Flight and driving simulator players want the view in the game to follow their head while both hands stay on the controls. They need an infrared head tracker for a PC: a camera unit that sits on the top edge of the monitor, and a headpiece that goes on the headset they already own. Each set has two headpieces, one grey and one black. They are worn one at a time and swapped by hand without tools. The camera unit also goes on by hand and must not mark the monitor.

The sets are sold through simulator dealers, so they must suit monitors and headsets that we never see. The maker is a small workshop for game peripherals. It cannot have dedicated tooling made for this run, and one person assembles every set with hand tools.

| Need | Target or limit |
|---|---|
| Sets a year | 200 |
| Head movement followed, one axis at a time | 50° turn and 40° nod, each way |
| Field seen at 0.6 m | 1.2 m across |
| Readings | 200 a second |
| Supply | 5 V from USB-A ports, 1.5 W in use |
| Session | 6 h without a break |
| Headpiece as worn, less any cable | 35 g; 150 mm wide, 120 high, 70 deep |
| Headband | Up to 40 x 12 mm |
| Monitor's top edge | 6 to 20 mm thick; back flat for 25 mm down |
| Bezel, with no picture covered | 8 mm; 5 mm wished for |
| Camera unit | At most 65 mm above the monitor and 25 mm in front of it |
| Push back on top of the camera unit | 15 N |
| Sideways knock on the headpiece's farthest point | 10 N |
| Room | 10 to 30 °C |

**Design reasoning**

**Points that show a small turn**

The camera sees only bright spots, so the headpiece has to turn six axes into a pattern of points. Three points can fit more than one pose. I use four, and keep them out of one plane. Depth matters most near straight ahead. If a flat pattern 110 mm wide turns by 1°, its width shrinks by 110 x (1 - cos 1°) = 0.02 mm. A point standing 40.5 mm in front of that pattern moves sideways by 40.5 x sin 1° = 0.7 mm. So the middle point goes on a 45 mm post, a second one on a 25 mm post on the hub, and the outer two on 4.5 mm bosses, 110 mm apart.

Reflectors would save the headpiece its cable, but flat ones dim and narrow as the head turns to 50°, and the camera would have to light the whole field. I choose 5 mm infrared LEDs with a 120° beam, which still give more than half their light at 50°. Two strings of two run through 51 Ω each: (5 - 2 x 1.4) / 51 = 43 mA a string, or 0.43 W in all. A battery for 6 h would hold 2.6 Wh and weigh about 14 g, far too much of a 35 g headpiece. A USB-C socket in the side of the hub takes a cable instead, which is moved across when the headpieces are swapped.

The camera is a bought 32 mm square USB board at 230 frames a second and 1 W, with a 100° lens. At 0.6 m it spans 2 x 0.6 x tan 50° = 1.43 m. Two filters behind the window keep visible light out.

**Gripping an unknown monitor**

A sprung clip is the obvious mount. Over the 14 mm spread of monitor edges, an arm 40 mm long and 3 mm thick strains by 3 x 3 x 14 / (2 x 40²) = 3.9%, close to yield in a printable plastic, and it would relax while held open. A hanging foot relies on weight, and a 15 N push lifts it off. I take a G-clamp with a hand screw.

The fixed side is a ledge whose shoulder rests on the monitor's top and whose lip hangs 7 mm over the bezel. The screw presses on the back 5 mm below the top, within the height of the lip's 6.5 mm pad, so the reaction can stand straight opposite. The faces are 24 mm apart from the jaw to the pad, and the screw closes to 4.5 mm. With a 20 mm monitor the jaw still holds about two turns of thread.

A firm hand gives 0.4 N m. With friction of about 0.35 on the thread's 39° flanks and 0.8 under the rubber, that makes roughly 63 N; I size for 90 N, as friction varies. The jaw, 37 x 6.5 mm, is weakest where the throat's radius begins, 22.5 mm from the screw: 90 x 22.5 / 260 = 7.8 MPa. That is modest for PETG, provided the mount is printed on its side so that it bends along its layers. The thread's lead angle is 3.5°, so friction holds it.

The camera box stands in a 1.5 mm recess in the ledge, with its back on the bow. One M2.5 screw from below draws it down, and the recess stops it turning.

**Wearing it and swapping it**

Strapping each headpiece straight to the headband would mean undoing the strap at every swap. Instead, a clip stays tied to the headband with a releasable tie, and either headpiece slides into it from the front. The headpiece ends in a curved saddle 3 mm thick. The clip's two hooks reach over it and are drawn 0.3 mm too close, so they press it onto its seat; 0.3 mm barbs hold it, and two lugs stop it. I estimate 17 N to put it on or take it off, still to be tested.

The frame is a hollow trident with prongs 12 mm wide and deep and 1.6 mm walls. The LED wires lie in channels under a screwed cover; the outer ones open at the back, and a floor closes most of the middle one into a tube. Each LED comes ready wired; its plug, 4 x 2.7 mm, drops through the post's 4.8 x 3.6 mm bore. The posts are 7.5 mm square and stop on ledges in their sockets, which fixes the pattern when they are glued. A 10 N knock on the tall post gives 10 x 49 / 58 = 8 MPa at its foot, so posts are printed lying down.

**Making 200 sets**

No tooling can be made, so every plastic piece that we make is printed from filament. PETG stands the camera's warmth better than PLA. A headpiece's frame, cover, posts and bosses hold 23.9 cm³ of plastic, so I print them in ABS at 1.04 g/cm³ instead of PETG at 1.27, which saves 23.9 x 0.23 = 5.5 g. ABS warps more as it cools and needs a closed printer. The clip stays in PETG, as its hooks have to bend. The camera box and its back are solid, so that infrared cannot leak through. The frame prints face down, with its outer channels open to the nozzle. Both pads are cut from 1 mm nitrile sheet on a laser. The supply board is a two-layer FR4 board with a 0.2 A resettable fuse. LEDs, connectors, cables, filters, camera board, screws and ties are bought.

For a headpiece, the posts and LEDs are glued in first. The supply board slides its socket into the port, the four LED plugs go in from the back, and six screws close the cover and hold the board. For the camera, the insert and filters go in, then the board with its cable plugged in. A tie round the jacket has its head in a nest, so a pull does not reach the plug. Four screws close the back and clamp the board. Last, the bezel pad is glued to the mount, the camera is screwed on, and the hand screw is run in with its pad already on. The cable leaves at the rear edge, already heading behind the monitor. Boards and wires can be reached again by undoing screws; a failed LED has to be cut from its glue.

**What holds and what does not**

- 200 sets a year: no piece waits for a tool, but print hours are to be tested.
- 50° turn and 40° nod: met in the middle of the view, one axis at a time: the LEDs reach 60° and no post hides them. At the edge of the 1.2 m field the line of sight is already 45° off, so a full turn away makes 95° and is lost; whether it is needed there has to be asked. With both together, once the line of sight is about 56° off the frame's axis, the middle post can hide an outer LED.
- Field and readings: met, 1.43 m and 230 a second, if the lens's 100° is measured across the picture and not from corner to corner. The seller must confirm that, or a wider lens go in.
- Supply: met at 5 V, 1.0 + 0.43 = 1.43 W. At the 5.25 V that a port may give, the LEDs take 0.50 W and nothing is in hand, so 51 Ω must become 62 Ω.
- 6 h session: to be tested. Nothing needs charging, but the camera box has to stand its own heat that long.
- Headpiece size: met, about 130 wide, 100 high and 61 mm deep.
- Headpiece mass: not shown yet, with only 1 g in hand. Counted from its filament, wires and bought parts, with clip and tie, it comes to about 34 g: 30 g for the frame with its parts and 4 g for clip and tie. All in PETG it would be about 39 g. It has to be weighed, and any excess taken off the walls.
- Headband: met; 40 x 12 mm is 104 mm round, and the tie is 160 mm long.
- Monitor edge: met, 4.5 to 23 mm; the jaw reaches 19.5 mm down the back.
- Bezel: 8 mm met. The 5 mm wish is missed, as the lip covers 2 mm of picture. A 5 mm lip would no longer stand opposite the screw, whose 11 mm tip already reaches the monitor's top edge. The wish stays open until the buyer says whether 8 mm will do.
- Camera unit's size: met, 55.5 mm above and 19.5 mm in front.
- Push of 15 N: to be tested. It tips the mount with 15 x 55.5 = 0.83 N m. At 63 N the pads can resist with at most 63 x 10.5 = 0.66 N m, and their friction, taken at a cautious 0.5, adds about 0.2 on a 6 mm monitor. That leaves next to nothing, so the screw must get a foot that reaches further down the back, and that turns freely on the tip but can't tilt; it isn't drawn yet.
- Knock of 10 N: missed at the clip. The post takes it, and so does the neck, with 10 x 80 / 120 = 7 MPa beside its tie slot and 3 MPa of twist, but the hooks pass on only about 3 N by estimate. That is roughly what shifts a headset. If the headset is held fast, the hooks bend and the clip is replaced. Before release, clip and saddle must become wider and the hooks stiffer, until they pass on the full 10 N; their sizes have to be worked out together with the force for swapping, which may rise, and with the mass: whatever they add beyond 1 g has to be saved elsewhere. The model doesn't have this change yet: it still shows the narrow clip and saddle and the weak hooks.
- No marks, and swapping by hand: to be tested. The screw's pad now rubs on the monitor's back as it turns, which the freely turning foot must end.
- Room of 10 to 30 °C: to be tested. The box is closed but for a gap round the cable, so it keeps heat in. I estimate the camera board at 39 K above the room, so 69 °C on a warm day, close to where PETG softens. Before release the box must change to ABS or get lightproof vents.

design.py (build123d, millimetres) builds the pieces and their assembly, and ends with product, the parts list, where each made piece names the folder of its shop programs. Part 1 of 2:

FILE: design.py
"""Infrared head tracker: a camera on a monitor mount, and a four-LED headset frame in grey and in black."""
import functools
import math

from build123d import *


# ---------------------------------------------------------------- sizes
FIT = 0.25  # play a side where a piece drops into a printed one
CLOSE_FIT = 0.2  # where it is glued in or located
LEAD_IN = 0.4
WALL = 1.6
RIM = 1  # wall that is left round a cover
HAUNCH = 2.4  # slope in a loaded inside corner

# Headset frame: x across, y along the middle prong from the hub's rear edge, z up from the back
FRAME_H = 12
FRAME_EDGE, SADDLE_EDGE = 0.8, 0.4  # chamfers round the face
FRAME_SKIN = 1.2
FRAME_CORNER = 2
HUB_W, HUB_L = 50.5, 20
FUNNEL_W, FUNNEL_END = 28, 33  # the taper from the hub into the middle prong
PRONG_W = 12
PRONG_ANGLE = 38
MIDDLE_L, OUTER_L = 86, 70.5
LED_BACK = 10  # from a prong's tip to its LED
HUB_LED = (-19, 10)
COVER_T = 1.4
SPINE_W, SPINE_T = 14, 3.6  # its depth counts the skin
FLOOR_T, FLOOR_BACK = 1, 18  # across the middle channel, from that far behind its tip
RIB_BACK, RIB_GAP = 28, 3  # in the outer channels: from the tip, and the lead's way through

SADDLE_R = 42  # hollow side, on the headband
SADDLE_T = 3
SADDLE_GAP = 3.8  # from the hub to the saddle's crown
SADDLE_ANGLE = 19  # each wing
NECK_W = 9.5
TIE_SLOT_L, TIE_SLOT_W, TIE_SLOT_Y = 7.5, 1.6, -4.3

POST_W = 7.5
POST_EDGE = 0.7
BOSS_CORNER = 1
BORE_W, BORE_L, BORE_CORNER = 4.8, 3.6, 0.4  # passes a JST SH plug of 4 x 2.7
MIDDLE_POST_H, HUB_POST_H, BOSS_H = 45, 25, 4.5  # above the frame's face
SOCKET_W = POST_W + 2 * CLOSE_FIT
SOCKET_DEPTH = 6
SOCKET_WALL = 1.2
SOCKET_LEDGE = 1.6

# 5 mm straw-hat LED, ready wired
LED_D, LED_H, LED_FLANGE_D, LED_FLANGE_T = 4.8, 4.2, 5.8, 1
LED_PITCH = 2.54
SLEEVE_D, SLEEVE_L = 1.4, 8  # shrunk over each soldered leg
LED_SEAT = 0.3

# Countersunk thread-forming screw, ISO 7050 ST2.2 x 9.5
SCREW_D, SCREW_L, SCREW_HEAD_D, SCREW_PITCH = 2.2, 9.5, 3.8, 0.8
SCREW_PILOT, SCREW_CLEAR, SCREW_SUNK = 1.8, 2.5, 0.1
BOARD_SCREW_SUNK = 0.7
SCREW_BOSS_D = 5
TIP_SCREW_BACK = 4
HUB_SCREW = (-27, 12)

# USB-C receptacle and plug, to USB Type-C
USB_W, USB_H, USB_L = 8.94, 3.16, 6.8
USB_MOUTH_W, USB_MOUTH_H, USB_MOUTH_L = 8.34, 2.56, 6.25
USB_TONGUE_W, USB_TONGUE_T, USB_TONGUE_L = 6.69, 0.7, 4.45
USB_LEGS = [(x, y) for x in (-4.32, 4.32) for y in (3, -0.8)]
USB_SLOT_L, USB_SLOT_W = 1.2, 0.6
USB_PLUG_W, USB_PLUG_H, USB_PLUG_L = 8.25, 2.4, 6.65
USB_SETBACK = USB_PLUG_L - USB_MOUTH_L  # the plug's grip comes up to the wall
PORT_ALONG, PORT_Z = 7.3, 7.2  # from the hub's rear corner
PORT_W, PORT_H, PORT_SILL, PORT_RECESS = USB_W + 2 * CLOSE_FIT, 6.4, 3.6, USB_SETBACK
GRIP_W, GRIP_H, GRIP_L, GRIP_MITRE = 10.5, 5.6, 8, 4.5  # the angled plug's head stands out of the wall, to hold its contact tails and paddle board
BOOT_D, BOOT_L, BOOT_ANGLE, BOOT_ROOT = 5.2, 10.5, 42, 1.3
BOOT_RINGS, RING_W = (4.5, 7), 0.3
COLLAR_D, COLLAR_L = 4.9, 3
POWER_CABLE_D = 3

# JST SH connectors, 1 mm pitch
SH_PITCH, SH_H, SH_BACK, SH_MOUTH = 1, 2.9, 1.68, 2.58
SH_WALL, SH_NOSE_L, SH_GRIP_L, SH_KEY = 0.5, 3, 2, 0.3
PINCH = 0.04
WIRE_D = 0.8

# Supply board, in the frame's x and y
BOARD_T = 1
BOARD_LEFT, BOARD_REAR, BOARD_FRONT = -4, 2.2, 17
BOARD_TAB_L, BOARD_TAB_W = 13, 7.2  # reaches from the port into the right prong
BOARD_CORNER = 1
BOARD_SCREWS = [(6, 5.6), (16, 13.8)]
OUTLET_INSET = 3.4  # from the board's edge
HUB_OUTLET_Y, LEFT_OUTLET_Y, MIDDLE_OUTLET_X = 6.3, 12.9, 5.8

# Headband clip, in the frame's x and y
CLIP_T, CLIP_H = 5, 11
CLIP_ANGLE = 18
CLIP_HOOK_T = 1.6
CLIP_OUTSIDE = [(16, -12.5), (18.4, -7.8), (17, -3.9), (13, -2.5)]
CLIP_INSIDE = [(13, -3.8), (16, -5), (16.8, -7.6), (15.6, -9.6)]
CLIP_HOOK_ANGLE = 11.5  # where each hook bears on its wing
CLIP_PRELOAD = 0.3  # each hook is drawn free, that far into its wing, and so presses the saddle onto its seat
BARB_H, BARB_L, BARB_W, BARB_CREST = 0.3, 1.4, 1.2, 0.8  # on each hook
CLIP_NOTCH_W, CLIP_NOTCH_D, CLIP_RIM = 10, 2.6, 1  # the tie's way, and the raised rim round it
STOP_W, STOP_D, STOP_H, STOP_ANGLE = 3, 1.2, 2, 15  # two lugs at the clip's back, on which the saddle stops

# Releasable tie 4.8 x 160, which straps the clip to a headband of up to 45 x 15
STRAP_W, STRAP_T, STRAP_L, STRAP_TIP = 4.8, 1.3, 160, 12
STRAP_HEAD, STRAP_TAB = (9, 8, 5), (5, 4, 1)

# Mount: x across, y toward the camera, z from the jaw's inner face toward the bezel
MOUNT_W, MOUNT_H = 37, 43.5
JAW_L, JAW_T = 41, 6.5
THROAT_Y, THROAT_H, THROAT_R = 2, 18.5, 6
WEB_T, WEB_R, HEEL_R = 10, 12, 2
LAP = 2  # by which the ledge runs into the bow
LEDGE_W, LEDGE_L, LEDGE_PROUD = 33.5, 16, 1.5  # the ledge carries the camera, and is the fixed jaw
LEDGE_BACK = 25  # its face toward the screw
LIP_L, THUMB_DROP = 7, 5  # how far ledge and screw axis lie below the monitor's top
JAW_PAD_W, JAW_PAD_L, JAW_PAD_CORNER = 31, 6.5, 1  # nitrile rubber on the bezel
MOUNT_CORNER, MOUNT_EDGE = 1.4, 1.2
SEAT_DEPTH = 1.5  # the camera's recess in the ledge
MOUNT_SCREW_X, MOUNT_SCREW_Z = 9.5, 35
MOUNT_SCREW_D, MOUNT_SCREW_L, MOUNT_HEAD_D, MOUNT_HEAD_H = 2.5, 18, 4.7, 1.4  # ISO 7380 M2.5 x 18
MOUNT_HOLE_D, MOUNT_RECESS_D, MOUNT_RECESS_L = 3, 5.2, 1.5
INSERT_D, INSERT_L = 3.5, 4

THUMB_Y = -26.5
THREAD_D, THREAD_PITCH, THREAD_DEPTH = 14, 2.5, 1.1
THREAD_CREST, THREAD_ROOT = 0.25, 0.45  # flats
THREAD_PLAY, THREAD_SLACK = 0.3, 0.05  # radial, and axial a flank
THREAD_MOUTH = 0.8  # depth of the nut's countersinks
TIP_D = 11
PAD_T = 1  # the tip's face is a disc of nitrile rubber
THUMB_L = 25
KNOB_D, KNOB_RIBS, KNOB_FLUTE_D = 18, 26, 1
KNOB_H, KNOB_GAP = 5, 5.5  # the gap under the jaw as set

# Camera: origin in the middle of the face, z along the line of sight
CAMERA_W, CAMERA_L, CAMERA_H = 45, 48, 11
CAMERA_CORNER, CAMERA_EDGE = 2.5, 0.6
WINDOW_D, WINDOW_T = 5, 0.8
FILTER_D, FILTER_T = 8, 0.3
LENS_RING_H = 4.6
LUG_W, LUG_T = 12, 7
MODULE_W, MODULE_HOLES, MODULE_T, MODULE_Z = 32, 28, 1.2, -6.4  # 32 mm board camera, holes on a 28 square
HOLDER_D, HOLDER_H, LENS_D, LENS_H = 8, 3.2, 7, 4.6  # M7 lens mount
MODULE_SOCKET = (1, -8.7)
CAMERA_CABLE_D = 3.5
CABLE_X, CABLE_Y = -18.6, -21  # where it leaves the box, at the rear edge of the bottom wall
CABLE_NOTCH_W, CABLE_NOTCH_D = 4.8, 6.5
CABLE_Z, CABLE_SKEW, CABLE_BEND = -6.5, 7, 3 * CAMERA_CABLE_D  # inside, it runs along that wall and bends toward the back
TIE_W, TIE_T, TIE_HEAD_L, TIE_HEAD_W, TIE_HEAD_H = 2.5, 1, 5, 4.7, 3.6  # cable tie 2.5 x 100
TIE_BACK, NEST_WALL, NEST_H = 12.6, 1.2, 3.4  # its head sits in a nest, which takes pull and push

# USB-A plug at the computer
USB_A_W, USB_A_H, USB_A_L = 12, 4.5, 12
USB_A_GRIP, USB_A_BOOT_L = (16, 19, 8), 9

GREY_LIES = (-81.2, -50.4, -39.7)
BLACK_LIES = (86, -37.5, 48.5)
MOUNT_LIES = (-0.5, 8.5, -1.2)
STRAP_LIES = (-62, 125, 0)

HEAD_LIFT, HEAD_YAW, HEAD_PITCH = 80, 60, 45

# ---------------------------------------------------------------- places worked out from the sizes
BELOW = (Align.CENTER, Align.CENTER, Align.MAX)
ABOVE = (Align.CENTER, Align.CENTER, Align.MIN)


def polar(radius, angle, centre=(0, 0)):
    """The point at that angle from +y, toward +x."""
    return centre[0] + radius * math.sin(math.radians(angle)), centre[1] + radius * math.cos(math.radians(angle))


def point(place, x=0, y=0, z=0):
    return (place * Pos(x, y, z)).position


def plan(place, x=0, y=0):
    return tuple(point(place, x, y))[:2]


def flank_x(y, depth=0):
    """x of the line that runs at that depth inside the right prong's outer wall."""
    return HUB_W / 2 + y * math.tan(math.radians(PRONG_ANGLE)) - depth / math.cos(math.radians(PRONG_ANGLE))


PRONG_ROOT = flank_x(0, PRONG_W / 2)
LEFT_TIP, RIGHT_TIP = (Pos(s * PRONG_ROOT, 0) * Rot(0, 0, -s * PRONG_ANGLE) * Pos(0, OUTER_L) for s in (-1, 1))
MIDDLE_TIP = Pos(0, MIDDLE_L)
TIPS = [LEFT_TIP, MIDDLE_TIP, RIGHT_TIP]
LEFT_SOCKET, MIDDLE_SOCKET, RIGHT_SOCKET = (tip * Pos(0, -LED_BACK) for tip in TIPS)
HUB_SOCKET = Pos(*HUB_LED) * Rot(0, 0, 90)
SOCKETS = [LEFT_SOCKET, MIDDLE_SOCKET, RIGHT_SOCKET, HUB_SOCKET]
SOCKET_Z = FRAME_H - SOCKET_DEPTH
LED_SPOTS = [socket * Pos(0, 0, FRAME_H + high - LED_SEAT) for socket, high in zip(SOCKETS, (BOSS_H, MIDDLE_POST_H, BOSS_H, HUB_POST_H))]
COVER_SCREWS = [plan(tip, 0, -TIP_SCREW_BACK) for tip in TIPS] + [HUB_SCREW]
SADDLE_CENTRE = (0, -SADDLE_GAP - SADDLE_T - SADDLE_R)

PORT = Pos(*polar(PORT_ALONG, PRONG_ANGLE, (HUB_W / 2, 0))) * Rot(0, 0, -PRONG_ANGLE)  # x points out of the wall
BOOT = Pos(BOOT_ROOT, 0) * Rot(0, 0, BOOT_ANGLE)  # on the power plug
BOARD_TOP = PORT_Z - USB_H / 2
BOARD_Z = BOARD_TOP - BOARD_T
BOARD_OUTLINE = [
    (BOARD_LEFT, BOARD_REAR), (flank_x(BOARD_REAR, WALL), BOARD_REAR), plan(PORT, -WALL, BOARD_TAB_L),
    plan(PORT, -WALL - BOARD_TAB_W, BOARD_TAB_L), (flank_x(BOARD_FRONT, WALL + BOARD_TAB_W), BOARD_FRONT), (BOARD_LEFT, BOARD_FRONT),
]
# Each connector's mouth looks along its own -y
INLET = PORT * Pos(-USB_SETBACK - USB_L / 2, 0) * Rot(0, 0, 90)
LEFT_OUTLET, HUB_OUTLET = (Pos(BOARD_LEFT + OUTLET_INSET, y) * Rot(0, 0, -90) for y in (LEFT_OUTLET_Y, HUB_OUTLET_Y))
MIDDLE_OUTLET = Pos(MIDDLE_OUTLET_X, BOARD_FRONT - OUTLET_INSET) * Rot(0, 0, 180)
RIGHT_OUTLET = PORT * Pos(-WALL - BOARD_TAB_W / 2, BOARD_TAB_L - OUTLET_INSET) * Rot(0, 0, 180)
# The LED sockets hang under the board, just inside the frame's open back
OUTLETS = [Pos(0, 0, BOARD_Z) * outlet * Rot(0, 180, 0) for outlet in (LEFT_OUTLET, MIDDLE_OUTLET, RIGHT_OUTLET, HUB_OUTLET)]

MONITOR_Y = THUMB_Y + THUMB_DROP  # the shoulder that lies on the monitor's top
LEDGE_Y = MONITOR_Y - LIP_L
WEB_Y = THROAT_Y + WEB_T
SEAT_Y = LEDGE_Y + LEDGE_L - SEAT_DEPTH
FACE_Z = MOUNT_H - LEDGE_PROUD
BACK_Z = FACE_Z - CAMERA_H
JAW_PAD = Pos(0, MONITOR_Y - JAW_PAD_L / 2, LEDGE_BACK - PAD_T)
MODULE_SCREWS = [(x * MODULE_HOLES / 2, y * MODULE_HOLES / 2) for x in (-1, 1) for y in (-1, 1)]
CABLE_RUN = Pos(CABLE_X, CABLE_Y, CABLE_Z) * Rot(0, 0, CABLE_SKEW - 90)  # y points up the cable, into the box
CABLE_TURN = math.acos(1 - (CAMERA_H + CABLE_Z) / CABLE_BEND)
MODULE_OUTLET = Pos(*MODULE_SOCKET, MODULE_Z)
THUMB_Z = -JAW_T - KNOB_GAP
THUMB_BACK_OFF = THUMB_L - KNOB_GAP  # until it leaves the jaw

HEEL = (WEB_Y - HEEL_R, HEEL_R - JAW_T)
RUN, RISE = HEEL[0] - (THUMB_Y + KNOB_D / 2 - LEAD_IN), HEEL[1] - (THUMB_Z - KNOB_H)
LEAN = math.atan2(RISE, RUN) - math.asin(HEEL_R / math.hypot(RUN, RISE))
MOUNT_Z = HEEL_R + HEEL[0] * math.sin(LEAN) - HEEL[1] * math.cos(LEAN)

GREY, BLACK, STRAP = (Pos(x, y) * Rot(0, 0, turn) for x, y, turn in (GREY_LIES, BLACK_LIES, STRAP_LIES))
MOUNT = Pos(*MOUNT_LIES[:2], MOUNT_Z) * Rot(0, 0, MOUNT_LIES[2]) * Rot(-math.degrees(LEAN), 0, 0)
CAMERA = MOUNT * Pos(0, SEAT_Y + CAMERA_L / 2, FACE_Z)


# ---------------------------------------------------------------- headset frame
def trident(inset=0.0):
    """The hub with its three prongs, smaller all round by inset."""
    half = [
        (HUB_W / 2, 0), plan(RIGHT_TIP, PRONG_W / 2), plan(RIGHT_TIP, -PRONG_W / 2), (flank_x(HUB_L, PRONG_W), HUB_L),
        (FUNNEL_W / 2, HUB_L), (PRONG_W / 2, FUNNEL_END), (PRONG_W / 2, MIDDLE_L),
    ]
    with BuildSketch(mode=Mode.PRIVATE) as outline:
        Polygon(*half, *[(-x, y) for x, y in reversed(half)], align=None)
        if inset:
            offset(amount=-inset, kind=Kind.INTERSECTION)
        fillet([v for v in outline.vertices() if not HUB_L / 2 < v.Y < FUNNEL_END + WALL], FRAME_CORNER - inset / 2)
    return outline.sketch


def saddle():
    """Two wings on a neck that a round notch waists from each side."""
    crown, drop, waist = SADDLE_R + SADDLE_T, -SADDLE_CENTRE[1], NECK_W / 2
    span = crown + drop - waist
    notch_r = span - math.sqrt(span**2 - waist**2 - drop**2 + crown**2)  # touches both hub and crown
    notch_x = waist + notch_r
    root = math.degrees(math.asin(notch_x / (crown + notch_r)))
    at = lambda radius, angle: polar(radius, angle, SADDLE_CENTRE)
    with BuildSketch(mode=Mode.PRIVATE) as outline:
        with BuildLine():
            for s in (-1, 1):
                ThreePointArc((s * notch_x, 0), (s * waist, -notch_r), at(crown, s * root))
                ThreePointArc(at(crown, s * root), at(crown, s * (root + SADDLE_ANGLE) / 2), at(crown, s * SADDLE_ANGLE))
                tip = polar(SADDLE_T / 2, s * (SADDLE_ANGLE + 90), at(SADDLE_R + SADDLE_T / 2, s * SADDLE_ANGLE))
                ThreePointArc(at(crown, s * SADDLE_ANGLE), tip, at(SADDLE_R, s * SADDLE_ANGLE))
            ThreePointArc(at(SADDLE_R, -SADDLE_ANGLE), at(SADDLE_R, 0), at(SADDLE_R, SADDLE_ANGLE))
            Polyline((notch_x, 0), (notch_x + WALL, 0), (notch_x + WALL, WALL), (-notch_x - WALL, WALL), (-notch_x - WALL, 0), (-notch_x, 0))
        make_face()
    return outline.sketch


def lead_in(plane, width, height, depth=LEAD_IN):
    """The funnel that chamfers a rectangular mouth in that plane."""
    with BuildPart(mode=Mode.PRIVATE) as funnel:
        with BuildSketch(plane):
            Rectangle(width + 2 * depth, height + 2 * depth)
        extrude(amount=-depth, taper=45)
    return funnel.part


def barbs(width, preload=0.0):
    """Two barbs with a shallow ramp each way, on the wings' crown, where the clip's hooks bear."""
    with BuildPart(mode=Mode.PRIVATE) as wedges:
        for s in (-1, 1):
            with BuildSketch(Plane(Pos(*SADDLE_CENTRE, FRAME_H / 2) * Rot(0, 0, s * CLIP_HOOK_ANGLE) * Pos(0, SADDLE_R + SADDLE_T - preload) * Plane.YZ.location)):
                Polygon((-BARB_H, BARB_CREST / 2), (-BARB_H, -BARB_CREST / 2), (BARB_H, -BARB_L), (BARB_H, BARB_L), align=None)
            extrude(amount=width / 2, both=True)
    return wedges.part


def stops(play=0.0):
    """Two lugs on the saddle's hollow arc, at its back."""
    with BuildPart(mode=Mode.PRIVATE) as lugs:
        with Locations(*[Pos(*SADDLE_CENTRE) * Rot(0, 0, s * STOP_ANGLE) * Pos(0, SADDLE_R) for s in (-1, 1)]):
            Box(STOP_W + 2 * play, 2 * (STOP_D + play), STOP_H, align=ABOVE)
    return lugs.part


def pilot_hole(length):
    """The hole for a thread-forming screw, rising from its chamfered mouth."""
    with BuildPart(mode=Mode.PRIVATE) as hole:
        Cylinder(SCREW_PILOT / 2, length, align=ABOVE)
        Cone(SCREW_PILOT / 2 + LEAD_IN, SCREW_PILOT / 2, LEAD_IN, align=ABOVE)
    return hole.part


def countersunk_hole(length, sunk=SCREW_SUNK):
    """The screw's way through a cover, rising from the outer face."""
    sink, clear, deeper = SCREW_HEAD_D / 2 + SCREW_SUNK + 0.3, SCREW_CLEAR / 2, sunk - SCREW_SUNK
    with BuildPart(mode=Mode.PRIVATE) as hole:
        Cylinder(clear, length, align=ABOVE)
        with Locations((0, 0, deeper)):
            Cone(sink, clear, sink - clear, align=ABOVE)
        if deeper:
            Cylinder(sink, deeper, align=ABOVE)
    return hole.part


@functools.cache
def make_frame():
    ceiling, ledge_z = FRAME_H - FRAME_SKIN, SOCKET_Z - SOCKET_WALL
    collar = SOCKET_W + 2 * SOCKET_WALL
    with BuildPart() as frame:
        with BuildPart() as slab:
            extrude(trident(), amount=FRAME_H, dir=(0, 0, 1))
            chamfer(slab.faces().sort_by(Axis.Z)[-1].edges(), FRAME_EDGE)
        with BuildPart() as wings:
            extrude(saddle(), amount=FRAME_H, dir=(0, 0, 1))
            ends = wings.faces().sort_by(Axis.Z)
            chamfer(ends[0].edges() + ends[-1].edges(), SADDLE_EDGE)  # the back one leads the wings in under the clip's hooks
        with BuildSketch():
            with Locations((0, TIE_SLOT_Y)):
                SlotOverall(TIE_SLOT_L, TIE_SLOT_W)
        extrude(amount=FRAME_H, mode=Mode.SUBTRACT)
        add([barbs(BARB_W + 0.6), stops(FIT)], mode=Mode.SUBTRACT)  # notches for the clip

        # Wire channels and the board's room, open to the back
        extrude(trident(WALL), amount=ceiling, dir=(0, 0, 1), mode=Mode.SUBTRACT)
        extrude(trident(RIM), amount=COVER_T, dir=(0, 0, 1), mode=Mode.SUBTRACT)
        with BuildSketch(Plane.XY.offset(BOARD_Z - FIT)):  # a groove frees the board's edge at the port
            Polygon(*BOARD_OUTLINE, align=None)
            offset(amount=CLOSE_FIT)
        extrude(amount=BOARD_T + 2 * FIT, dir=(0, 0, 1), mode=Mode.SUBTRACT)

        # A spine over the board leads the neck's load into the middle prong
        with BuildSketch(Plane.XY.offset(FRAME_H - SPINE_T)):
            with Locations((0, FUNNEL_END / 2)):
                Rectangle(SPINE_W, FUNNEL_END)
            add(trident(), mode=Mode.INTERSECT)
        extrude(amount=SPINE_T - FRAME_SKIN, dir=(0, 0, 1))
        with BuildSketch(Plane(origin=(0, WALL, FRAME_H - SPINE_T), x_dir=(0, 1, 0), z_dir=(1, 0, 0))):
            Polygon((0, 0), (0, -HAUNCH), (HAUNCH, 0), align=None)
        extrude(amount=SPINE_W / 2, both=True)

        # A floor makes the middle prong a straight tube, which its post can't twist and a plug slides through
        with BuildSketch(Plane.XY.offset(COVER_T)):
            with Locations((0, (MIDDLE_L - FLOOR_BACK + FUNNEL_END) / 2)):
                Rectangle(PRONG_W - 2 * RIM, MIDDLE_L - FLOOR_BACK - FUNNEL_END)
        extrude(amount=FLOOR_T)

        # The outer channels stay open: their leads are laid in between two ribs, which carry the cover
        with BuildSketch(Plane.XY.offset(COVER_T)):
            with Locations(*[tip * Pos(0, -RIB_BACK) for tip in (LEFT_TIP, RIGHT_TIP)]):
                Rectangle(PRONG_W - 2 * RIM, WALL)
                Rectangle(RIB_GAP, WALL, mode=Mode.SUBTRACT)
        extrude(amount=ceiling - COVER_T)

        # Collars round the sockets, and bosses for the screws
        with BuildSketch(Plane.XY.offset(ledge_z)):
            with Locations(*SOCKETS):
                Rectangle(collar, collar)
        extrude(amount=ceiling - ledge_z)
        with BuildSketch(Plane.XY.offset(COVER_T)):
            with Locations(*[tip * Pos(0, -(WALL + LED_BACK - SOCKET_W / 2) / 2) for tip in TIPS]):
                Rectangle(PRONG_W - 2 * WALL, LED_BACK - SOCKET_W / 2 - WALL)
            with Locations(HUB_SCREW):
                Circle(SCREW_BOSS_D / 2 + 0.5)
        extrude(amount=ceiling - COVER_T)
        with BuildSketch(Plane.XY.offset(BOARD_TOP)):
            with Locations(*BOARD_SCREWS):
                Circle(SCREW_BOSS_D / 2)
        extrude(amount=ceiling - BOARD_TOP)
        for spots, z in ((COVER_SCREWS, COVER_T), (BOARD_SCREWS, BOARD_TOP)):
            with Locations(*[(x, y, z) for x, y in spots]):
                add(pilot_hole(ceiling - z), mode=Mode.SUBTRACT)

        # Square sockets: each post stops on two ledges, and the lead's plug passes between them
        with Locations(*[socket * Pos(0, 0, SOCKET_Z) for socket in SOCKETS]):
            Box(SOCKET_W, SOCKET_W, SOCKET_DEPTH, align=ABOVE, mode=Mode.SUBTRACT)
            Box(SOCKET_W, SOCKET_W - 2 * SOCKET_LEDGE, SOCKET_WALL, align=BELOW, mode=Mode.SUBTRACT)
        with Locations(*SOCKETS):
            add(lead_in(Plane.XY.offset(FRAME_H), SOCKET_W, SOCKET_W, 0.3), mode=Mode.SUBTRACT)

        # Port for a USB-C plug
        mouth = PORT * Pos(0, 0, PORT_SILL + PORT_H / 2)
        with Locations(mouth):
            Box(2 * PORT_RECESS, PORT_W, PORT_H, mode=Mode.SUBTRACT)
        add(lead_in(Plane(mouth * Plane.YZ.location), PORT_W, PORT_H, 0.3), mode=Mode.SUBTRACT)
        with Locations(PORT * Pos(0, 0, PORT_Z)):
            Box(3 * WALL, PORT_W, USB_H + 2 * CLOSE_FIT, mode=Mode.SUBTRACT)
    return frame.part


@functools.cache
def make_frame_cover():
    with BuildPart() as cover:
        extrude(trident(RIM + FIT), amount=COVER_T, dir=(0, 0, 1))
        chamfer(cover.faces().sort_by(Axis.Z)[-1].edges(), 0.2)
        with Locations(*[(x, y, COVER_T) for x, y in BOARD_SCREWS]):  # spacers press the board to its bosses
            Cylinder(SCREW_BOSS_D / 2, BOARD_Z - COVER_T, align=ABOVE)
        for spots, sunk in ((COVER_SCREWS, SCREW_SUNK), (BOARD_SCREWS, BOARD_SCREW_SUNK)):
            with Locations(*spots):
                add(countersunk_hole(BOARD_Z, sunk), mode=Mode.SUBTRACT)
    return cover.part


def led_holder(height, round_corners=False):
    """A hollow square stem that stands that high above the frame, with the LED's seat on top."""
    length = SOCKET_DEPTH + height
    with BuildPart(mode=Mode.PRIVATE) as stem:
        Box(POST_W, POST_W, length, align=ABOVE)
        if round_corners:
            fillet(stem.edges().filter_by(Axis.Z), BOSS_CORNER)
        else:
            chamfer(stem.edges().filter_by(Axis.Z), POST_EDGE)
        ends = stem.faces().sort_by(Axis.Z)
        chamfer(ends[0].edges() + ends[-1].edges(), LEAD_IN)
        with BuildSketch() as bore:  # the plug goes down it ahead of its LED
            Rectangle(BORE_W, BORE_L)
            chamfer(bore.vertices(), BORE_CORNER)
        extrude(amount=length, mode=Mode.SUBTRACT)
        with Locations((0, 0, length)):
            Hole(LED_FLANGE_D / 2 + CLOSE_FIT, LED_SEAT)
    return stem.part


def make_middle_post():
    return led_holder(MIDDLE_POST_H)


def make_hub_post():
    return led_holder(HUB_POST_H)


def make_boss():
    return led_holder(BOSS_H, round_corners=True)


def make_headband_clip():
    """A dock that stays tied to the headband; the saddle slides in from the front, over the tie."""
    outer = SADDLE_R - CLIP_T
    hook = SADDLE_R + SADDLE_T - CLIP_PRELOAD + CLIP_HOOK_T / 2
    at = lambda radius, angle: polar(radius, angle, SADDLE_CENTRE)
    with BuildPart() as clip:
        with BuildSketch():
            with BuildLine():
                ThreePointArc(at(outer, -CLIP_ANGLE), at(outer, 0), at(outer, CLIP_ANGLE))
                ThreePointArc(at(SADDLE_R, -SADDLE_ANGLE), at(SADDLE_R, 0), at(SADDLE_R, SADDLE_ANGLE))
                for s in (-1, 1):  # the curled ends
                    nose = at(hook, s * CLIP_HOOK_ANGLE)
                    over, front, under = (polar(CLIP_HOOK_T / 2, s * a, nose) for a in (-20, -110, -200))
                    Spline(at(outer, s * CLIP_ANGLE), *[(s * x, y) for x, y in CLIP_OUTSIDE], over, tangents=[polar(1, s * (90 + CLIP_ANGLE)), polar(1, -s * 110)], tangent_scalars=(1, 1))
                    ThreePointArc(over, front, under)
                    Spline(under, *[(s * x, y) for x, y in CLIP_INSIDE], at(SADDLE_R, s * SADDLE_ANGLE), tangents=[polar(1, s * 70), polar(1, s * (SADDLE_ANGLE - 90))], tangent_scalars=(1, 1))
            make_face()
            with Locations(at(SADDLE_R, 0)):  # the tie's way
                RectangleRounded(CLIP_NOTCH_W, 2 * CLIP_NOTCH_D, 0.8, mode=Mode.SUBTRACT)
        extrude(amount=CLIP_H, dir=(0, 0, 1))
        chamfer(clip.faces().sort_by(Axis.Z)[0].edges() + clip.faces().sort_by(Axis.Z)[-1].edges(), 0.25)
        with BuildSketch(Plane.XY.offset(CLIP_H - CLIP_RIM)):  # its rim
            with Locations(at(SADDLE_R, 0)):
                RectangleRounded(CLIP_NOTCH_W + 2 * CLIP_RIM, 2 * (CLIP_NOTCH_D + CLIP_RIM), 0.8 + CLIP_RIM)
                RectangleRounded(CLIP_NOTCH_W, 2 * CLIP_NOTCH_D, 0.8, mode=Mode.SUBTRACT)
            with Locations(SADDLE_CENTRE):
                Circle(SADDLE_R - FIT, mode=Mode.INTERSECT)
        extrude(amount=2 * CLIP_RIM)
        add([barbs(BARB_W, CLIP_PRELOAD), stops()])
    return clip.part


def make_supply_board():
    with BuildPart() as board:
        with BuildSketch():
            Polygon(*BOARD_OUTLINE, align=None)
            fillet(vertices(), BOARD_CORNER)
            with Locations(*BOARD_SCREWS):
                Circle(SCREW_CLEAR / 2, mode=Mode.SUBTRACT)
            with Locations(*[INLET * Pos(x, y) for x, y in USB_LEGS]):
                SlotOverall(USB_SLOT_L, USB_SLOT_W, rotation=90, mode=Mode.SUBTRACT)
        extrude(amount=BOARD_T)
    return board.part


# ---------------------------------------------------------------- mount
def thread_coil(radius, flat, depth, turns):
    """Turns of a right-hand band whose section is `flat` wide at that radius, and widens with the thread's flanks over depth (negative: inward)."""
    flank = (THREAD_PITCH - THREAD_CREST - THREAD_ROOT) / 2 * abs(depth) / THREAD_DEPTH
    with BuildPart(mode=Mode.PRIVATE) as turn:
        with BuildSketch(Plane.XZ):
            Polygon((radius, -flat / 2), (radius + depth, -flat / 2 - flank), (radius + depth, flat / 2 + flank), (radius, flat / 2), align=None)
        sweep(path=Edge.make_helix(THREAD_PITCH, THREAD_PITCH, radius), is_frenet=True)
    return [Pos(0, 0, k * THREAD_PITCH) * turn.part for k in turns]


def make_thumbscrew():
    radius = THREAD_D / 2
    with BuildPart() as screw:
        Cylinder(radius, THUMB_L, align=ABOVE, rotation=(0, 0, 90))
        chamfer(screw.edges().sort_by(Axis.Z)[-1], radius - TIP_D / 2)
        for groove in thread_coil(radius - THREAD_DEPTH, THREAD_ROOT, THREAD_DEPTH + 0.05, range(-1, math.ceil(THUMB_L / THREAD_PITCH) + 1)):
            add(groove, mode=Mode.SUBTRACT)
        with BuildPart() as knob:
            Cylinder(KNOB_D / 2, KNOB_H, align=BELOW)
            chamfer(knob.edges().filter_by(GeomType.CIRCLE), LEAD_IN)
            with PolarLocations(KNOB_D / 2, KNOB_RIBS, start_angle=180 / KNOB_RIBS):
                Cylinder(KNOB_FLUTE_D / 2, KNOB_H, align=BELOW, mode=Mode.SUBTRACT)
    return screw.part


def make_screw_pad():
    with BuildPart() as pad:
        Cylinder(TIP_D / 2, PAD_T, align=ABOVE)
    return pad.part


def make_jaw_pad():
    with BuildPart() as pad:
        with BuildSketch():
            RectangleRounded(JAW_PAD_W, JAW_PAD_L, JAW_PAD_CORNER)
        extrude(amount=PAD_T)
    return pad.part


def rounded_bar(profile, width):
    """That side profile drawn out across the mount, with the edges of both sides rounded."""
    with BuildPart(mode=Mode.PRIVATE) as bar:
        extrude(profile, amount=width / 2, both=True)
        sides = bar.faces().sort_by(Axis.X)
        fillet(sides[0].edges() + sides[-1].edges(), MOUNT_EDGE)
    return bar.part


def make_mount():
    """A G-clamp: the jaw carries the screw, and the ledge faces it."""
    bore, bow_end, ledge_top = THREAD_D / 2 - THREAD_DEPTH + THREAD_PLAY, THROAT_Y - THROAT_R - LAP, LEDGE_Y + LEDGE_L
    corners = lambda sketch, *spots: [sketch.vertices().sort_by_distance((*spot, 0))[0] for spot in spots]
    with BuildPart() as mount:
        # The jaw runs on into a bow behind the ledge
        with BuildSketch(Plane.YZ, mode=Mode.PRIVATE) as bow:
            Polygon(
                (WEB_Y, -JAW_T), (WEB_Y, BACK_Z), (bow_end, BACK_Z), (bow_end, THROAT_H), (THROAT_Y, THROAT_H),
                (THROAT_Y, 0), (-JAW_L, 0), (-JAW_L, -JAW_T), align=None,
            )
            fillet(corners(bow, (-JAW_L, 0), (-JAW_L, -JAW_T)), MOUNT_CORNER)
            fillet(corners(bow, (THROAT_Y, 0), (THROAT_Y, THROAT_H)), THROAT_R)
            fillet(corners(bow, (WEB_Y, -JAW_T)), HEEL_R)
            fillet(corners(bow, (WEB_Y, BACK_Z)), WEB_R)
        add(rounded_bar(bow.sketch, MOUNT_W))

        # The ledge; a rebate in its back takes the monitor's top front corner
        with BuildSketch(Plane.YZ, mode=Mode.PRIVATE) as ledge:
            Polygon(
                (bow_end + LAP, THROAT_H), (bow_end + LAP, BACK_Z), (ledge_top, BACK_Z), (ledge_top, MOUNT_H),
                (LEDGE_Y, MOUNT_H), (LEDGE_Y, LEDGE_BACK), (MONITOR_Y, LEDGE_BACK), (MONITOR_Y, THROAT_H), align=None,
            )
            fillet(corners(ledge, (LEDGE_Y, MOUNT_H)), MOUNT_CORNER)
        add(rounded_bar(ledge.sketch, LEDGE_W))
        with Locations((0, THUMB_Y, THROAT_H)):  # room for the screw's tip
            Cylinder(THREAD_D / 2, 2 * PAD_T, align=ABOVE, mode=Mode.SUBTRACT)

        # The camera sits under the ledge's rim with its back on the bow
        with Locations((0, ledge_top, BACK_Z)):
            Box(MOUNT_W, 2 * SEAT_DEPTH, CAMERA_H + FIT, align=ABOVE, mode=Mode.SUBTRACT)
        with Locations(Pos(MOUNT_SCREW_X, LEDGE_Y, MOUNT_SCREW_Z) * Rot(90, 0, 0)):
            CounterBoreHole(MOUNT_HOLE_D / 2, MOUNT_RECESS_D / 2, MOUNT_RECESS_L, LEDGE_L)
            Cone(MOUNT_RECESS_D / 2, MOUNT_RECESS_D / 2 + 0.3, 0.3, align=BELOW, mode=Mode.SUBTRACT)

        # The thumbscrew's thread runs straight in the jaw
        with Locations((0, THUMB_Y, 0)):
            Cylinder(bore, JAW_T, align=BELOW, rotation=(0, 0, 90), mode=Mode.SUBTRACT)
        with Locations((0, THUMB_Y, THUMB_Z + THREAD_PITCH / 2)):
            for groove in thread_coil(bore + THREAD_DEPTH, THREAD_CREST + 2 * THREAD_SLACK, -THREAD_DEPTH - 0.05, range(math.ceil(-THUMB_Z / THREAD_PITCH))):
                add(groove, mode=Mode.SUBTRACT)
        with Locations((0, THUMB_Y, 0), Pos(0, THUMB_Y, -JAW_T) * Rot(180, 0, 0)):
            Cone(bore - 0.1, bore + THREAD_DEPTH + 0.1, THREAD_MOUTH, align=BELOW, rotation=(0, 0, 90), mode=Mode.SUBTRACT)
    return mount.part


# ---------------------------------------------------------------- camera
def make_camera_shell():
    room_w, room_l = CAMERA_W - 2 * WALL, CAMERA_L - 2 * WALL
    with BuildPart() as shell:
        with BuildSketch():
            RectangleRounded(CAMERA_W, CAMERA_L, CAMERA_CORNER)
        extrude(amount=-CAMERA_H)
        chamfer(shell.faces().sort_by(Axis.Z)[-1].edges(), CAMERA_EDGE)

        # Room for the board, and the rebate for the back
        with BuildSketch(Plane.XY.offset(-WALL)):
            RectangleRounded(room_w, room_l, CAMERA_CORNER - WALL)
        extrude(amount=-CAMERA_H, mode=Mode.SUBTRACT)
        with BuildSketch(Plane.XY.offset(WALL - CAMERA_H)):
            RectangleRounded(CAMERA_W - 2 * RIM, CAMERA_L - 2 * RIM, CAMERA_CORNER - RIM)
        extrude(amount=-WALL, mode=Mode.SUBTRACT)
        with Locations(*MODULE_SCREWS):
            Cylinder(SCREW_BOSS_D / 2, -MODULE_Z, align=BELOW)
        with Locations(*[(x, y, MODULE_Z) for x, y in MODULE_SCREWS]):
            add(pilot_hole(-MODULE_Z - WINDOW_T), mode=Mode.SUBTRACT)

        # One bore seats both filters and centres the lens holder; the window clears a 100 degree view
        Cylinder(HOLDER_D / 2 + CLOSE_FIT + WALL, LENS_RING_H, align=BELOW)
        with Locations((0, 0, -WINDOW_T)):
            Cylinder(HOLDER_D / 2 + CLOSE_FIT, LENS_RING_H, align=BELOW, mode=Mode.SUBTRACT)
        with Locations((0, 0, -LENS_RING_H)):
            Cone(HOLDER_D / 2 + CLOSE_FIT + LEAD_IN, HOLDER_D / 2 + CLOSE_FIT, LEAD_IN, align=ABOVE, mode=Mode.SUBTRACT)
        Cylinder(WINDOW_D / 2, WINDOW_T, align=BELOW, mode=Mode.SUBTRACT)

        # Lug with the insert for the mount's screw
        with Locations((MOUNT_SCREW_X, (LUG_T - CAMERA_L) / 2, -WALL)):
            Box(LUG_W, LUG_T, CAMERA_H - WALL, align=BELOW)
        with Locations(Pos(MOUNT_SCREW_X, -CAMERA_L / 2, MOUNT_SCREW_Z - FACE_Z) * Rot(90, 0, 0)):
            Hole(INSERT_D / 2, INSERT_L + 1.7)

        # Nest for the head of the cable's tie
        tie_head = Pos(0, 0, -CABLE_Z) * CABLE_RUN * Pos(-(CAMERA_CABLE_D + TIE_T) / 2, TIE_BACK)
        with BuildSketch(Plane.XY.offset(-WALL)):
            with Locations(tie_head):
                Rectangle(TIE_HEAD_L + 2 * NEST_WALL, TIE_HEAD_W + 2 * NEST_WALL)
        extrude(amount=WALL - NEST_H)
        with BuildSketch(Plane.XY.offset(CABLE_Z + CAMERA_CABLE_D / 2 + TIE_HEAD_H + CLOSE_FIT)):
            with Locations(tie_head):
                RectangleRounded(TIE_HEAD_L + CLOSE_FIT, TIE_HEAD_W + CLOSE_FIT, TIE_HEAD_L / 5)
        extrude(amount=-NEST_H, mode=Mode.SUBTRACT)

        # The cable is laid into a notch from the back
        with BuildSketch(Plane.XZ.offset(CAMERA_L / 2)):
            with Locations((CABLE_X + LEAD_IN, -CAMERA_H)):
                SlotOverall(2 * CABLE_NOTCH_D, CABLE_NOTCH_W, rotation=90)
        extrude(amount=-WALL - LEAD_IN, mode=Mode.SUBTRACT)
    return shell.part


def make_camera_back():
    spacer_h = CAMERA_H + MODULE_Z - MODULE_T
    with BuildPart() as back:
        with BuildSketch() as outline:
            RectangleRounded(CAMERA_W - 2 * (RIM + FIT), CAMERA_L - 2 * (RIM + FIT), CAMERA_CORNER - RIM)
            with Locations((MOUNT_SCREW_X, (LUG_T - CAMERA_L) / 2)):
                Rectangle(LUG_W + 2 * FIT, LUG_T + 2 * FIT, mode=Mode.SUBTRACT)
            with Locations((CABLE_X, CABLE_Y - CABLE_NOTCH_W / 2)):  # the cable's way out
                RectangleRounded(2 * CABLE_NOTCH_W + 1, 2 * CABLE_NOTCH_W + 0.4, CAMERA_CABLE_D / 2, mode=Mode.SUBTRACT)
        extrude(amount=WALL)
        chamfer(back.faces().sort_by(Axis.Z)[-1].edges(), 0.2)
        with Locations(*MODULE_SCREWS):  # spacers press the board to its bosses
            Cylinder(SCREW_BOSS_D / 2, spacer_h, align=ABOVE)
            add(countersunk_hole(spacer_h), mode=Mode.SUBTRACT)
    return back.part


# ---------------------------------------------------------------- bought parts
def make_led():
    with BuildPart() as led:
        Cylinder(LED_D / 2, LED_H, align=ABOVE)
        fillet(led.edges().sort_by(Axis.Z)[-1], LED_D / 3)
        Cylinder(LED_FLANGE_D / 2, LED_FLANGE_T, align=ABOVE)
        with GridLocations(LED_PITCH, 0, 2, 1):
            Cylinder(SLEEVE_D / 2, SLEEVE_L, align=BELOW)
    return led.part


def make_cover_screw():
    """Origin in the top of the head; the shank points to -z."""
    head, shank = SCREW_HEAD_D / 2, SCREW_D / 2
    with BuildPart() as screw:
        with BuildSketch(Plane.XZ):
            Polygon((0, 0), (0, -SCREW_L), (0.6, -SCREW_L), (shank, 1 - SCREW_L), (shank, shank - head - 0.3), (head, -0.3), (head, 0), align=None)
        revolve(axis=Axis.Z)
        for turn in (0, 90):  # cross recess
            Box(1.9, 0.45, 0.9, align=BELOW, rotation=(0, 0, turn), mode=Mode.SUBTRACT)
    return screw.part


def make_mount_screw():
    with BuildPart() as screw:
        with BuildSketch(Plane.XZ):
            with BuildLine():
                Polyline((1, MOUNT_HEAD_H), (0, MOUNT_HEAD_H), (0, -MOUNT_SCREW_L), (MOUNT_SCREW_D / 2, -MOUNT_SCREW_L), (MOUNT_SCREW_D / 2, 0), (MOUNT_HEAD_D / 2, 0), (MOUNT_HEAD_D / 2, 0.2))
                RadiusArc((1, MOUNT_HEAD_H), (MOUNT_HEAD_D / 2, 0.2), MOUNT_SCREW_D)
            make_face()
        revolve(axis=Axis.Z)
        with BuildSketch(Plane.XY.offset(MOUNT_HEAD_H)):
            RegularPolygon(0.75, 6, major_radius=False)
        extrude(amount=-1, mode=Mode.SUBTRACT)
    return screw.part


def make_insert():
    with BuildPart() as insert:
        Cylinder(INSERT_D / 2, INSERT_L, align=BELOW)
        Hole(MOUNT_SCREW_D / 2)
    return insert.part


def make_usb_socket():
    """Stands on z = 0, with its mouth toward -y."""
    mouth = Plane.XZ.offset(USB_L / 2).shift_origin((0, -USB_L / 2, USB_H / 2))
    with BuildPart() as socket:
        with BuildSketch(mouth):
            RectangleRounded(USB_W, USB_H, 1.3)
        extrude(amount=-USB_L)
        with Locations(*[(x, y, USB_H / 2) for x, y in USB_LEGS]):
            Box(0.3, 0.8, USB_H / 2 + 1, align=BELOW)
        with BuildSketch(mouth):
            RectangleRounded(USB_MOUTH_W, USB_MOUTH_H, 1.1)
        extrude(amount=-USB_MOUTH_L, mode=Mode.SUBTRACT)
        with BuildSketch(mouth.offset(-USB_MOUTH_L)):
            Rectangle(USB_TONGUE_W, USB_TONGUE_T)
        extrude(amount=USB_TONGUE_L)
    return socket.part


def make_power_plug():
    """The grip's front lies on x = 0, and the boot leaves it at an angle."""
    with BuildPart() as plug:
        with BuildSketch(Plane.YZ):
            RectangleRounded(USB_PLUG_W, USB_PLUG_H, 1.15)
        extrude(amount=-USB_PLUG_L)
        with BuildSketch(Plane.YZ.offset(-USB_PLUG_L)):  # its springs pinch the socket's tongue
            Rectangle(USB_TONGUE_W - PINCH, USB_TONGUE_T - PINCH)
        extrude(amount=USB_TONGUE_L + 0.5, mode=Mode.SUBTRACT)
        with BuildPart() as grip:
            with BuildSketch():
                Polygon((0, -GRIP_W / 2), (GRIP_L - GRIP_MITRE, -GRIP_W / 2), (GRIP_L, GRIP_MITRE - GRIP_W / 2), (GRIP_L, GRIP_W / 2), (0, GRIP_W / 2), align=None)
            extrude(amount=GRIP_H / 2, both=True)
            fillet([edge for edge in grip.edges() if edge.center().X > 0], 2)
        with BuildPart():
            with Locations(BOOT * Rot(0, 90, 0)):
                Cylinder(BOOT_D / 2, BOOT_L, align=ABOVE)
                Cylinder(COLLAR_D / 2, BOOT_L + COLLAR_L, align=ABOVE)
                with Locations(*[(0, 0, z) for z in (*BOOT_RINGS, BOOT_L)]):
                    Torus(BOOT_D / 2, RING_W / 2, mode=Mode.SUBTRACT)
            split(bisect_by=Plane.YZ.offset(BOOT_ROOT))
    return plug.part


def sh_socket(poles):
    """JST SH side-entry header: stands on z = 0, with its mouth toward -y."""
    width = (poles + 1) * SH_PITCH
    with BuildPart(mode=Mode.PRIVATE) as socket:
        with Locations((0, (SH_BACK - SH_MOUTH) / 2)):
            Box(width + 2 * SH_WALL, SH_BACK + SH_MOUTH, SH_H, align=ABOVE)
        with Locations((0, -SH_MOUTH - SH_GRIP_L, 0)):
            add(sh_plug(poles, PINCH), mode=Mode.SUBTRACT)
        with Locations((0, SH_BACK + 0.35)):
            with GridLocations(SH_PITCH, 0, poles, 1):
                Box(0.2, 0.7, 0.2, align=ABOVE)
    return socket.part


def sh_plug(poles, less=0.0):
    """JST SH housing: the wires leave it at y = 0, and a rib on its nose keys it."""
    width = (poles + 1) * SH_PITCH
    with BuildPart(mode=Mode.PRIVATE) as plug:
        with Locations((0, SH_GRIP_L / 2, SH_H / 2)):
            Box(width + 2 * SH_WALL, SH_GRIP_L, SH_H - 0.2)
        with Locations((0, SH_GRIP_L + SH_NOSE_L / 2, SH_H / 2)):
            Box(width - less, SH_NOSE_L, SH_H - 2 * SH_WALL - less)
            with Locations((0, 0, -SH_WALL)):
                Box(width + 2 * SH_KEY, SH_NOSE_L, SH_WALL)
    return plug.part


def make_led_socket():
    return sh_socket(2)


def make_led_plug():
    return sh_plug(2)


def make_camera_plug():
    return sh_plug(4)


def make_camera_board():
    """The lens side lies on z = 0."""
    with BuildPart() as board:
        with BuildSketch():
            RectangleRounded(MODULE_W, MODULE_W, 1.5)
            with Locations(*MODULE_SCREWS):
                Circle(SCREW_CLEAR / 2 - 0.1, mode=Mode.SUBTRACT)
        extrude(amount=-MODULE_T)
        Box(5, 4.5, 0.6, align=ABOVE)  # image sensor
        for x, y, w, l in ((0, 2, 7, 7), (9, 5, 4, 5), (-7, -4, 3.2, 2.5), (-3, -11, 3, 1.6), (2, -11, 3, 1.6), (7, -11, 3, 1.6)):
            with Locations((x, y, -MODULE_T)):  # USB bridge, flash, crystal and three regulators
                Box(w, l, 0.9, align=BELOW)
        with Locations(Pos(0, 0, -MODULE_Z) * MODULE_OUTLET):
            add(sh_socket(4))
    return board.part


def make_lens_holder():
    with BuildPart() as holder:
        Box(HOLDER_D + 1, HOLDER_D + 1, 1.4, align=ABOVE)
        Cylinder(HOLDER_D / 2, HOLDER_H, align=ABOVE)
        Hole(LENS_D / 2)
    return holder.part


def make_lens():
    """A cone-nosed lens whose pupil lies at its tip."""
    with BuildPart() as lens:
        with Locations((0, 0, LENS_H)):
            Cylinder(LENS_D / 2, LENS_H - 1.2, align=BELOW)
        chamfer(lens.edges().sort_by(Axis.Z)[-1], 1.2)
        with Locations((0, 0, LENS_H)):
            Hole(0.5, 0.3)
    return lens.part


def make_filter():
    with BuildPart() as glass:
        Cylinder(FILTER_D / 2, FILTER_T, align=BELOW)
    return glass.part


def make_cable_tie():
    """Drawn round the cable, which runs along y; the head is at -x, -z."""
    radius = CAMERA_CABLE_D / 2
    with BuildPart() as tie:
        with Locations((-radius - TIE_T / 2, 0, -radius - TIE_HEAD_H / 2)):
            Box(TIE_HEAD_L, TIE_HEAD_W, TIE_HEAD_H)
            fillet(tie.edges().filter_by(Axis.Z), TIE_HEAD_L / 5)
            fillet(tie.faces().sort_by(Axis.Z)[0].edges(), TIE_T / 3)
            Box(2 * TIE_T, TIE_W + 0.6, TIE_HEAD_H, mode=Mode.SUBTRACT)  # the slot for the tail
            Box(TIE_T, TIE_W, TIE_HEAD_H)  # the tail, cut flush
        with BuildSketch(Plane.XZ):  # the strap leaves the head sideways and comes back down into it
            Circle(radius + TIE_T)
            Rectangle(radius + TIE_T, radius + TIE_T, align=Align.MAX)
            Circle(radius, mode=Mode.SUBTRACT)
            Rectangle(radius, radius, align=Align.MAX, mode=Mode.SUBTRACT)
        extrude(amount=TIE_W / 2, both=True)
    return tie.part

def make_headband_tie():
    """Lies open, with its head on the origin and its strap along x."""
    head_l, head_w, head_h = STRAP_HEAD
    with BuildPart() as tie:
        with BuildSketch():
            Polygon((0, -STRAP_W / 2), (STRAP_L - STRAP_TIP, -STRAP_W / 2), (STRAP_L, -STRAP_W / 4), (STRAP_L, 0), (0, 0), align=None)
            mirror(about=Plane.XZ)
        extrude(amount=STRAP_T)
        with BuildSketch():
            RectangleRounded(head_l, head_w, 1)
        extrude(amount=head_h)
        Box(STRAP_T + 0.4, STRAP_W + 0.4, head_h, align=ABOVE, mode=Mode.SUBTRACT)
        with Locations((-head_l / 2, 0, head_h)):  # the tab lifts the pawl
            Box(*STRAP_TAB, align=ABOVE)
    return tie.part


def make_usb_a_grip():
    """The cable enters at the origin, along y."""
    with BuildPart() as grip:
        with Locations((0, USB_A_BOOT_L + USB_A_GRIP[1] / 2)):
            Box(*USB_A_GRIP)
        fillet(grip.edges(), 1.5)
        with Locations((0, USB_A_BOOT_L / 2)):
            Cone(2.4, 3.2, USB_A_BOOT_L, rotation=(-90, 0, 0))
    return grip.part


def make_usb_a_shell():
    """To USB-A: 12 x 4.5."""
    with BuildPart() as shell:
        with Locations((0, USB_A_BOOT_L + USB_A_GRIP[1] + USB_A_L / 2)):
            Box(USB_A_W, USB_A_L, USB_A_H)
            with Locations((0, 1.5, 1)):
                Box(USB_A_W - 0.6, 9, 1.9, mode=Mode.SUBTRACT)
            with Locations((-2.8, 0, 2), (2.8, 0, 2)):
                Box(2.3, 2.3, 1, mode=Mode.SUBTRACT)
    return shell.part


# ---------------------------------------------------------------- wiring
CAMERA_CABLE_LIES = [(-24.5, 9.5, 34.5), (-31.5, 17, 23.5), (-39.5, 18.5, 15.5), (-52, 20, 9), (-63.5, 22, 5), (-73, 26.5, 2.5), (-81, 35.5, 2), (-88.5, 50, 2), (-94, 65.5, 2), (-98.5, 81.5, 2), (-101.5, 98, 2.5)]
POWER_CABLE_LIES = [(116.5, 10, 6), (125.5, 22, 4), (136, 36.5, 2), (143.5, 49, 1.6), (146, 61, 1.6), (145, 76.5, 1.6), (142.5, 93, 2.5)]
CAMERA_PC_PLUG = Pos(-103.5, 112, USB_A_GRIP[2] / 2) * Rot(0, 0, 8)
POWER_PC_PLUG = Pos(140.5, 108, USB_A_GRIP[2] / 2) * Rot(0, 0, 8)
POWER_PLUG = BLACK * PORT * Pos(0, 0, PORT_Z)
PLUGGED = Pos(0, -SH_MOUTH - SH_GRIP_L)
WIRE_BEND = 3
SLACK_L, SLACK_H = 17, 6  # the hump in each long lead
LOOP_R = 3.2  # the loop in the hub LED's lead


def way(place, x=0, y=0, z=0):
    return list(point(place, x, y, z) - place.position)


def via(body, place, at, heading):
    return [body, list(point(place, *at)), way(place, *heading)]


def draped(body, start, points, end):
    """A cable that lies through those points, from one fixed end to the other."""
    spots = [Vector(p) for p in (start[1], *points, end[1])]
    return [[body, list(b), list(((b - a).normalized() + (c - b).normalized()).normalized())] for a, b, c in zip(spots, spots[1:], spots[2:])] + [end]


def led_wires(body, frame):
    """Red and black from each LED, down its post and along the channel to its plug, with 5 mm of slack or more; a plug comes out in 3."""
    wires = []
    level, lane, down, inward = BOARD_Z - SH_H / 2, HUB_L - WALL - 1.5, (0, 0, -1), (0, -1, 0)
    for socket, spot, outlet in zip(SOCKETS, LED_SPOTS, OUTLETS):
        for side, colour in ((1, "black"), (-1, "red")):
            lead, pin, post = side * LED_PITCH / 2, side * SH_PITCH / 2, frame * socket
            if socket is HUB_SOCKET:  # leaves away from the board, and loops back under its collar
                loop, radius = post * Pos(-LOOP_R, WIRE_BEND, level), LOOP_R - pin
                route = [
                    (frame * spot, (-lead, 0, -SLEEVE_L), down), (loop, (radius, -WIRE_BEND, WIRE_BEND), down), (loop, (radius, 0, 0), (0, 1, 0)),
                    (loop, (0, radius, 0), (-1, 0, 0)), (loop, (-radius, 0, 0), inward), (loop, (-radius, -2 * LOOP_R, 0), inward),
                ]
            else:
                route = [(frame * spot, (lead, 0, -SLEEVE_L), down), (post, (lead, 0, level + WIRE_BEND), down), (post, (lead, -WIRE_BEND, level), inward)]
                route += [(post, (pin, LED_BACK - RIB_BACK + k * SLACK_L / 2, level + SLACK_H * (k == 0)), inward) for k in (1, 0, -1)]
            if socket is MIDDLE_SOCKET:
                route += [(frame, (pin, FUNNEL_END + 2, level), inward)]
            if socket is LEFT_SOCKET:  # passes between the hub post's collar and the wall
                route += [(post, (pin, -34, level), inward), *[(frame, (x, lane + pin, level), (1, 0, 0)) for x in (HUB_SCREW[0], HUB_LED[0] + 4)]]
            route += [(frame * outlet * PLUGGED, (pin, 0, SH_H / 2), (0, 1, 0))]
            wires.append({"d": WIRE_D, "finish": f"{colour} plastic", "through": [via(body, *stop) for stop in route]})
    return wires


def camera_cable(body):
    """The jacket from inside the box to the computer, and its four cores to the board's plug.
    It leaves 10.5 above the monitor, already heading for the monitor's back, so in use it needs no bend there."""
    run, jacket_end, out, sin, cos = CAMERA * CABLE_RUN, TIE_BACK + TIE_W / 2, (0, -1, 0), math.sin(CABLE_TURN), math.cos(CABLE_TURN)
    start = via(body, run, (0, 0, CABLE_BEND * (cos - 1)), (0, -cos, -sin))
    inside = [via(body, run, (0, y, 0), out) for y in (jacket_end, CABLE_BEND * sin)]
    outside = draped(body, start, CAMERA_CABLE_LIES, via(body, CAMERA_PC_PLUG, (0, 0, 0), (0, 1, 0)))
    cables = [{"d": CAMERA_CABLE_D, "finish": "black rubber", "through": [*inside, start, *outside]}]
    for k, (colour, across, up) in enumerate((("red", 1, -1), ("white", 1, 1), ("green", -1, -1), ("black", -1, 1))):
        cables.append({"d": WIRE_D, "finish": f"{colour} plastic", "through": [
            via(body, run, (across * SH_PITCH / 2, jacket_end, up * SH_PITCH / 2), (0, 1, 0.25)),
            via(body, CAMERA * MODULE_OUTLET * PLUGGED, ((1.5 - k) * SH_PITCH, 0, SH_H / 2), (0, 1, 0)),
        ]})
    return cables


def power_cable(body, table):
    start = via(body, POWER_PLUG * BOOT, (BOOT_L + COLLAR_L, 0, 0), (1, 0, 0))
    return {"d": POWER_CABLE_D, "finish": "black rubber", "through": [start, *draped(table, start, POWER_CABLE_LIES, via(table, POWER_PC_PLUG, (0, 0, 0), (0, 1, 0)))]}


# ---------------------------------------------------------------- assembly
def copies(name, first, last):
    return [f"{name}-{k}" for k in range(first, last + 1)]


def frame_parts(colour, n):
    """The copies that make up frame n, by kind."""
    fours = {kind: copies(kind, 4 * n - 3, 4 * n) for kind in ("Infrared LED", "LED socket", "LED plug")}
    return {
        "frame": f"{colour} frame-1", "cover": f"{colour} cover-1", "board": f"Supply board-{n}", "inlet": f"USB-C socket-{n}",
        "holders": [f"{colour} boss-1", f"{colour} middle post-1", f"{colour} boss-2", f"{colour} hub post-1"],
        "leds": fours["Infrared LED"], "outlets": fours["LED socket"], "plugs": fours["LED plug"], "screws": copies("Cover screw", 6 * n - 5, 6 * n),
    }


def whole(parts):
    return [copy for kind in parts.values() for copy in ([kind] if isinstance(kind, str) else kind)]


def frame_joins(parts):
    return [
        *[[holder, parts["frame"], "glue"] for holder in parts["holders"]],
        *[[led, holder, "glue"] for led, holder in zip(parts["leds"], parts["holders"])],
        *[[socket, parts["board"], "solder"] for socket in (parts["inlet"], *parts["outlets"])],
        *[[plug, socket, "press"] for plug, socket in zip(parts["plugs"], parts["outlets"])],  # held by their contacts, and pulled by hand
    ]


def frame_steps(colour, parts, frame, *clip):
    up, down, slide = [0, 0, 1], [0, 0, -1], way(frame * PORT, USB_SETBACK - WALL - 0.15)
    return [
        {"group": f"{colour} board", "steps": [
            {"put": [parts["board"]]},
            {"put": [parts["inlet"]], "from": up, "travel": 10},
            {"put": parts["outlets"], "from": down, "travel": 10},
        ]},
        {"group": f"{colour} headpiece", "steps": [
            {"put": [parts["frame"]]},
            {"put": parts["holders"], "from": up, "travel": 15},
            {"put": parts["leds"], "from": up, "travel": 15},  # each on its tested lead, whose plug drops through the post and out of the open back
            {"put": [f"@{colour} board"], "path": [slide, [0, 0, -20]]},
            *[{"put": [plug], "path": [way(frame * outlet, 0, -SH_NOSE_L - 0.5), [0, 0, -10]]} for plug, outlet in zip(parts["plugs"], OUTLETS)],
            {"put": [parts["cover"]], "from": down, "travel": 10},
            {"put": parts["screws"], "from": down, "travel": 15},
            *[{"put": [copy], "from": down, "travel": 20} for copy in clip],
        ]},
    ]


if __name__ == "__main__":
    frame, cover, middle_post, hub_post, boss = make_frame(), make_frame_cover(), make_middle_post(), make_hub_post(), make_boss()
    led, screw, board, usb_socket, led_socket, led_plug = make_led(), make_cover_screw(), make_supply_board(), make_usb_socket(), make_led_socket(), make_led_plug()
    ir_filter, usb_a_grip, usb_a_shell = make_filter(), make_usb_a_grip(), make_usb_a_shell()
    seated, from_behind, module = Pos(0, 0, SOCKET_Z), Rot(180, 0, 0), CAMERA * Pos(0, 0, MODULE_Z)
    frame_screws = [Pos(x, y, sunk) for spots, sunk in ((COVER_SCREWS, SCREW_SUNK), (BOARD_SCREWS, BOARD_SCREW_SUNK)) for x, y in spots]
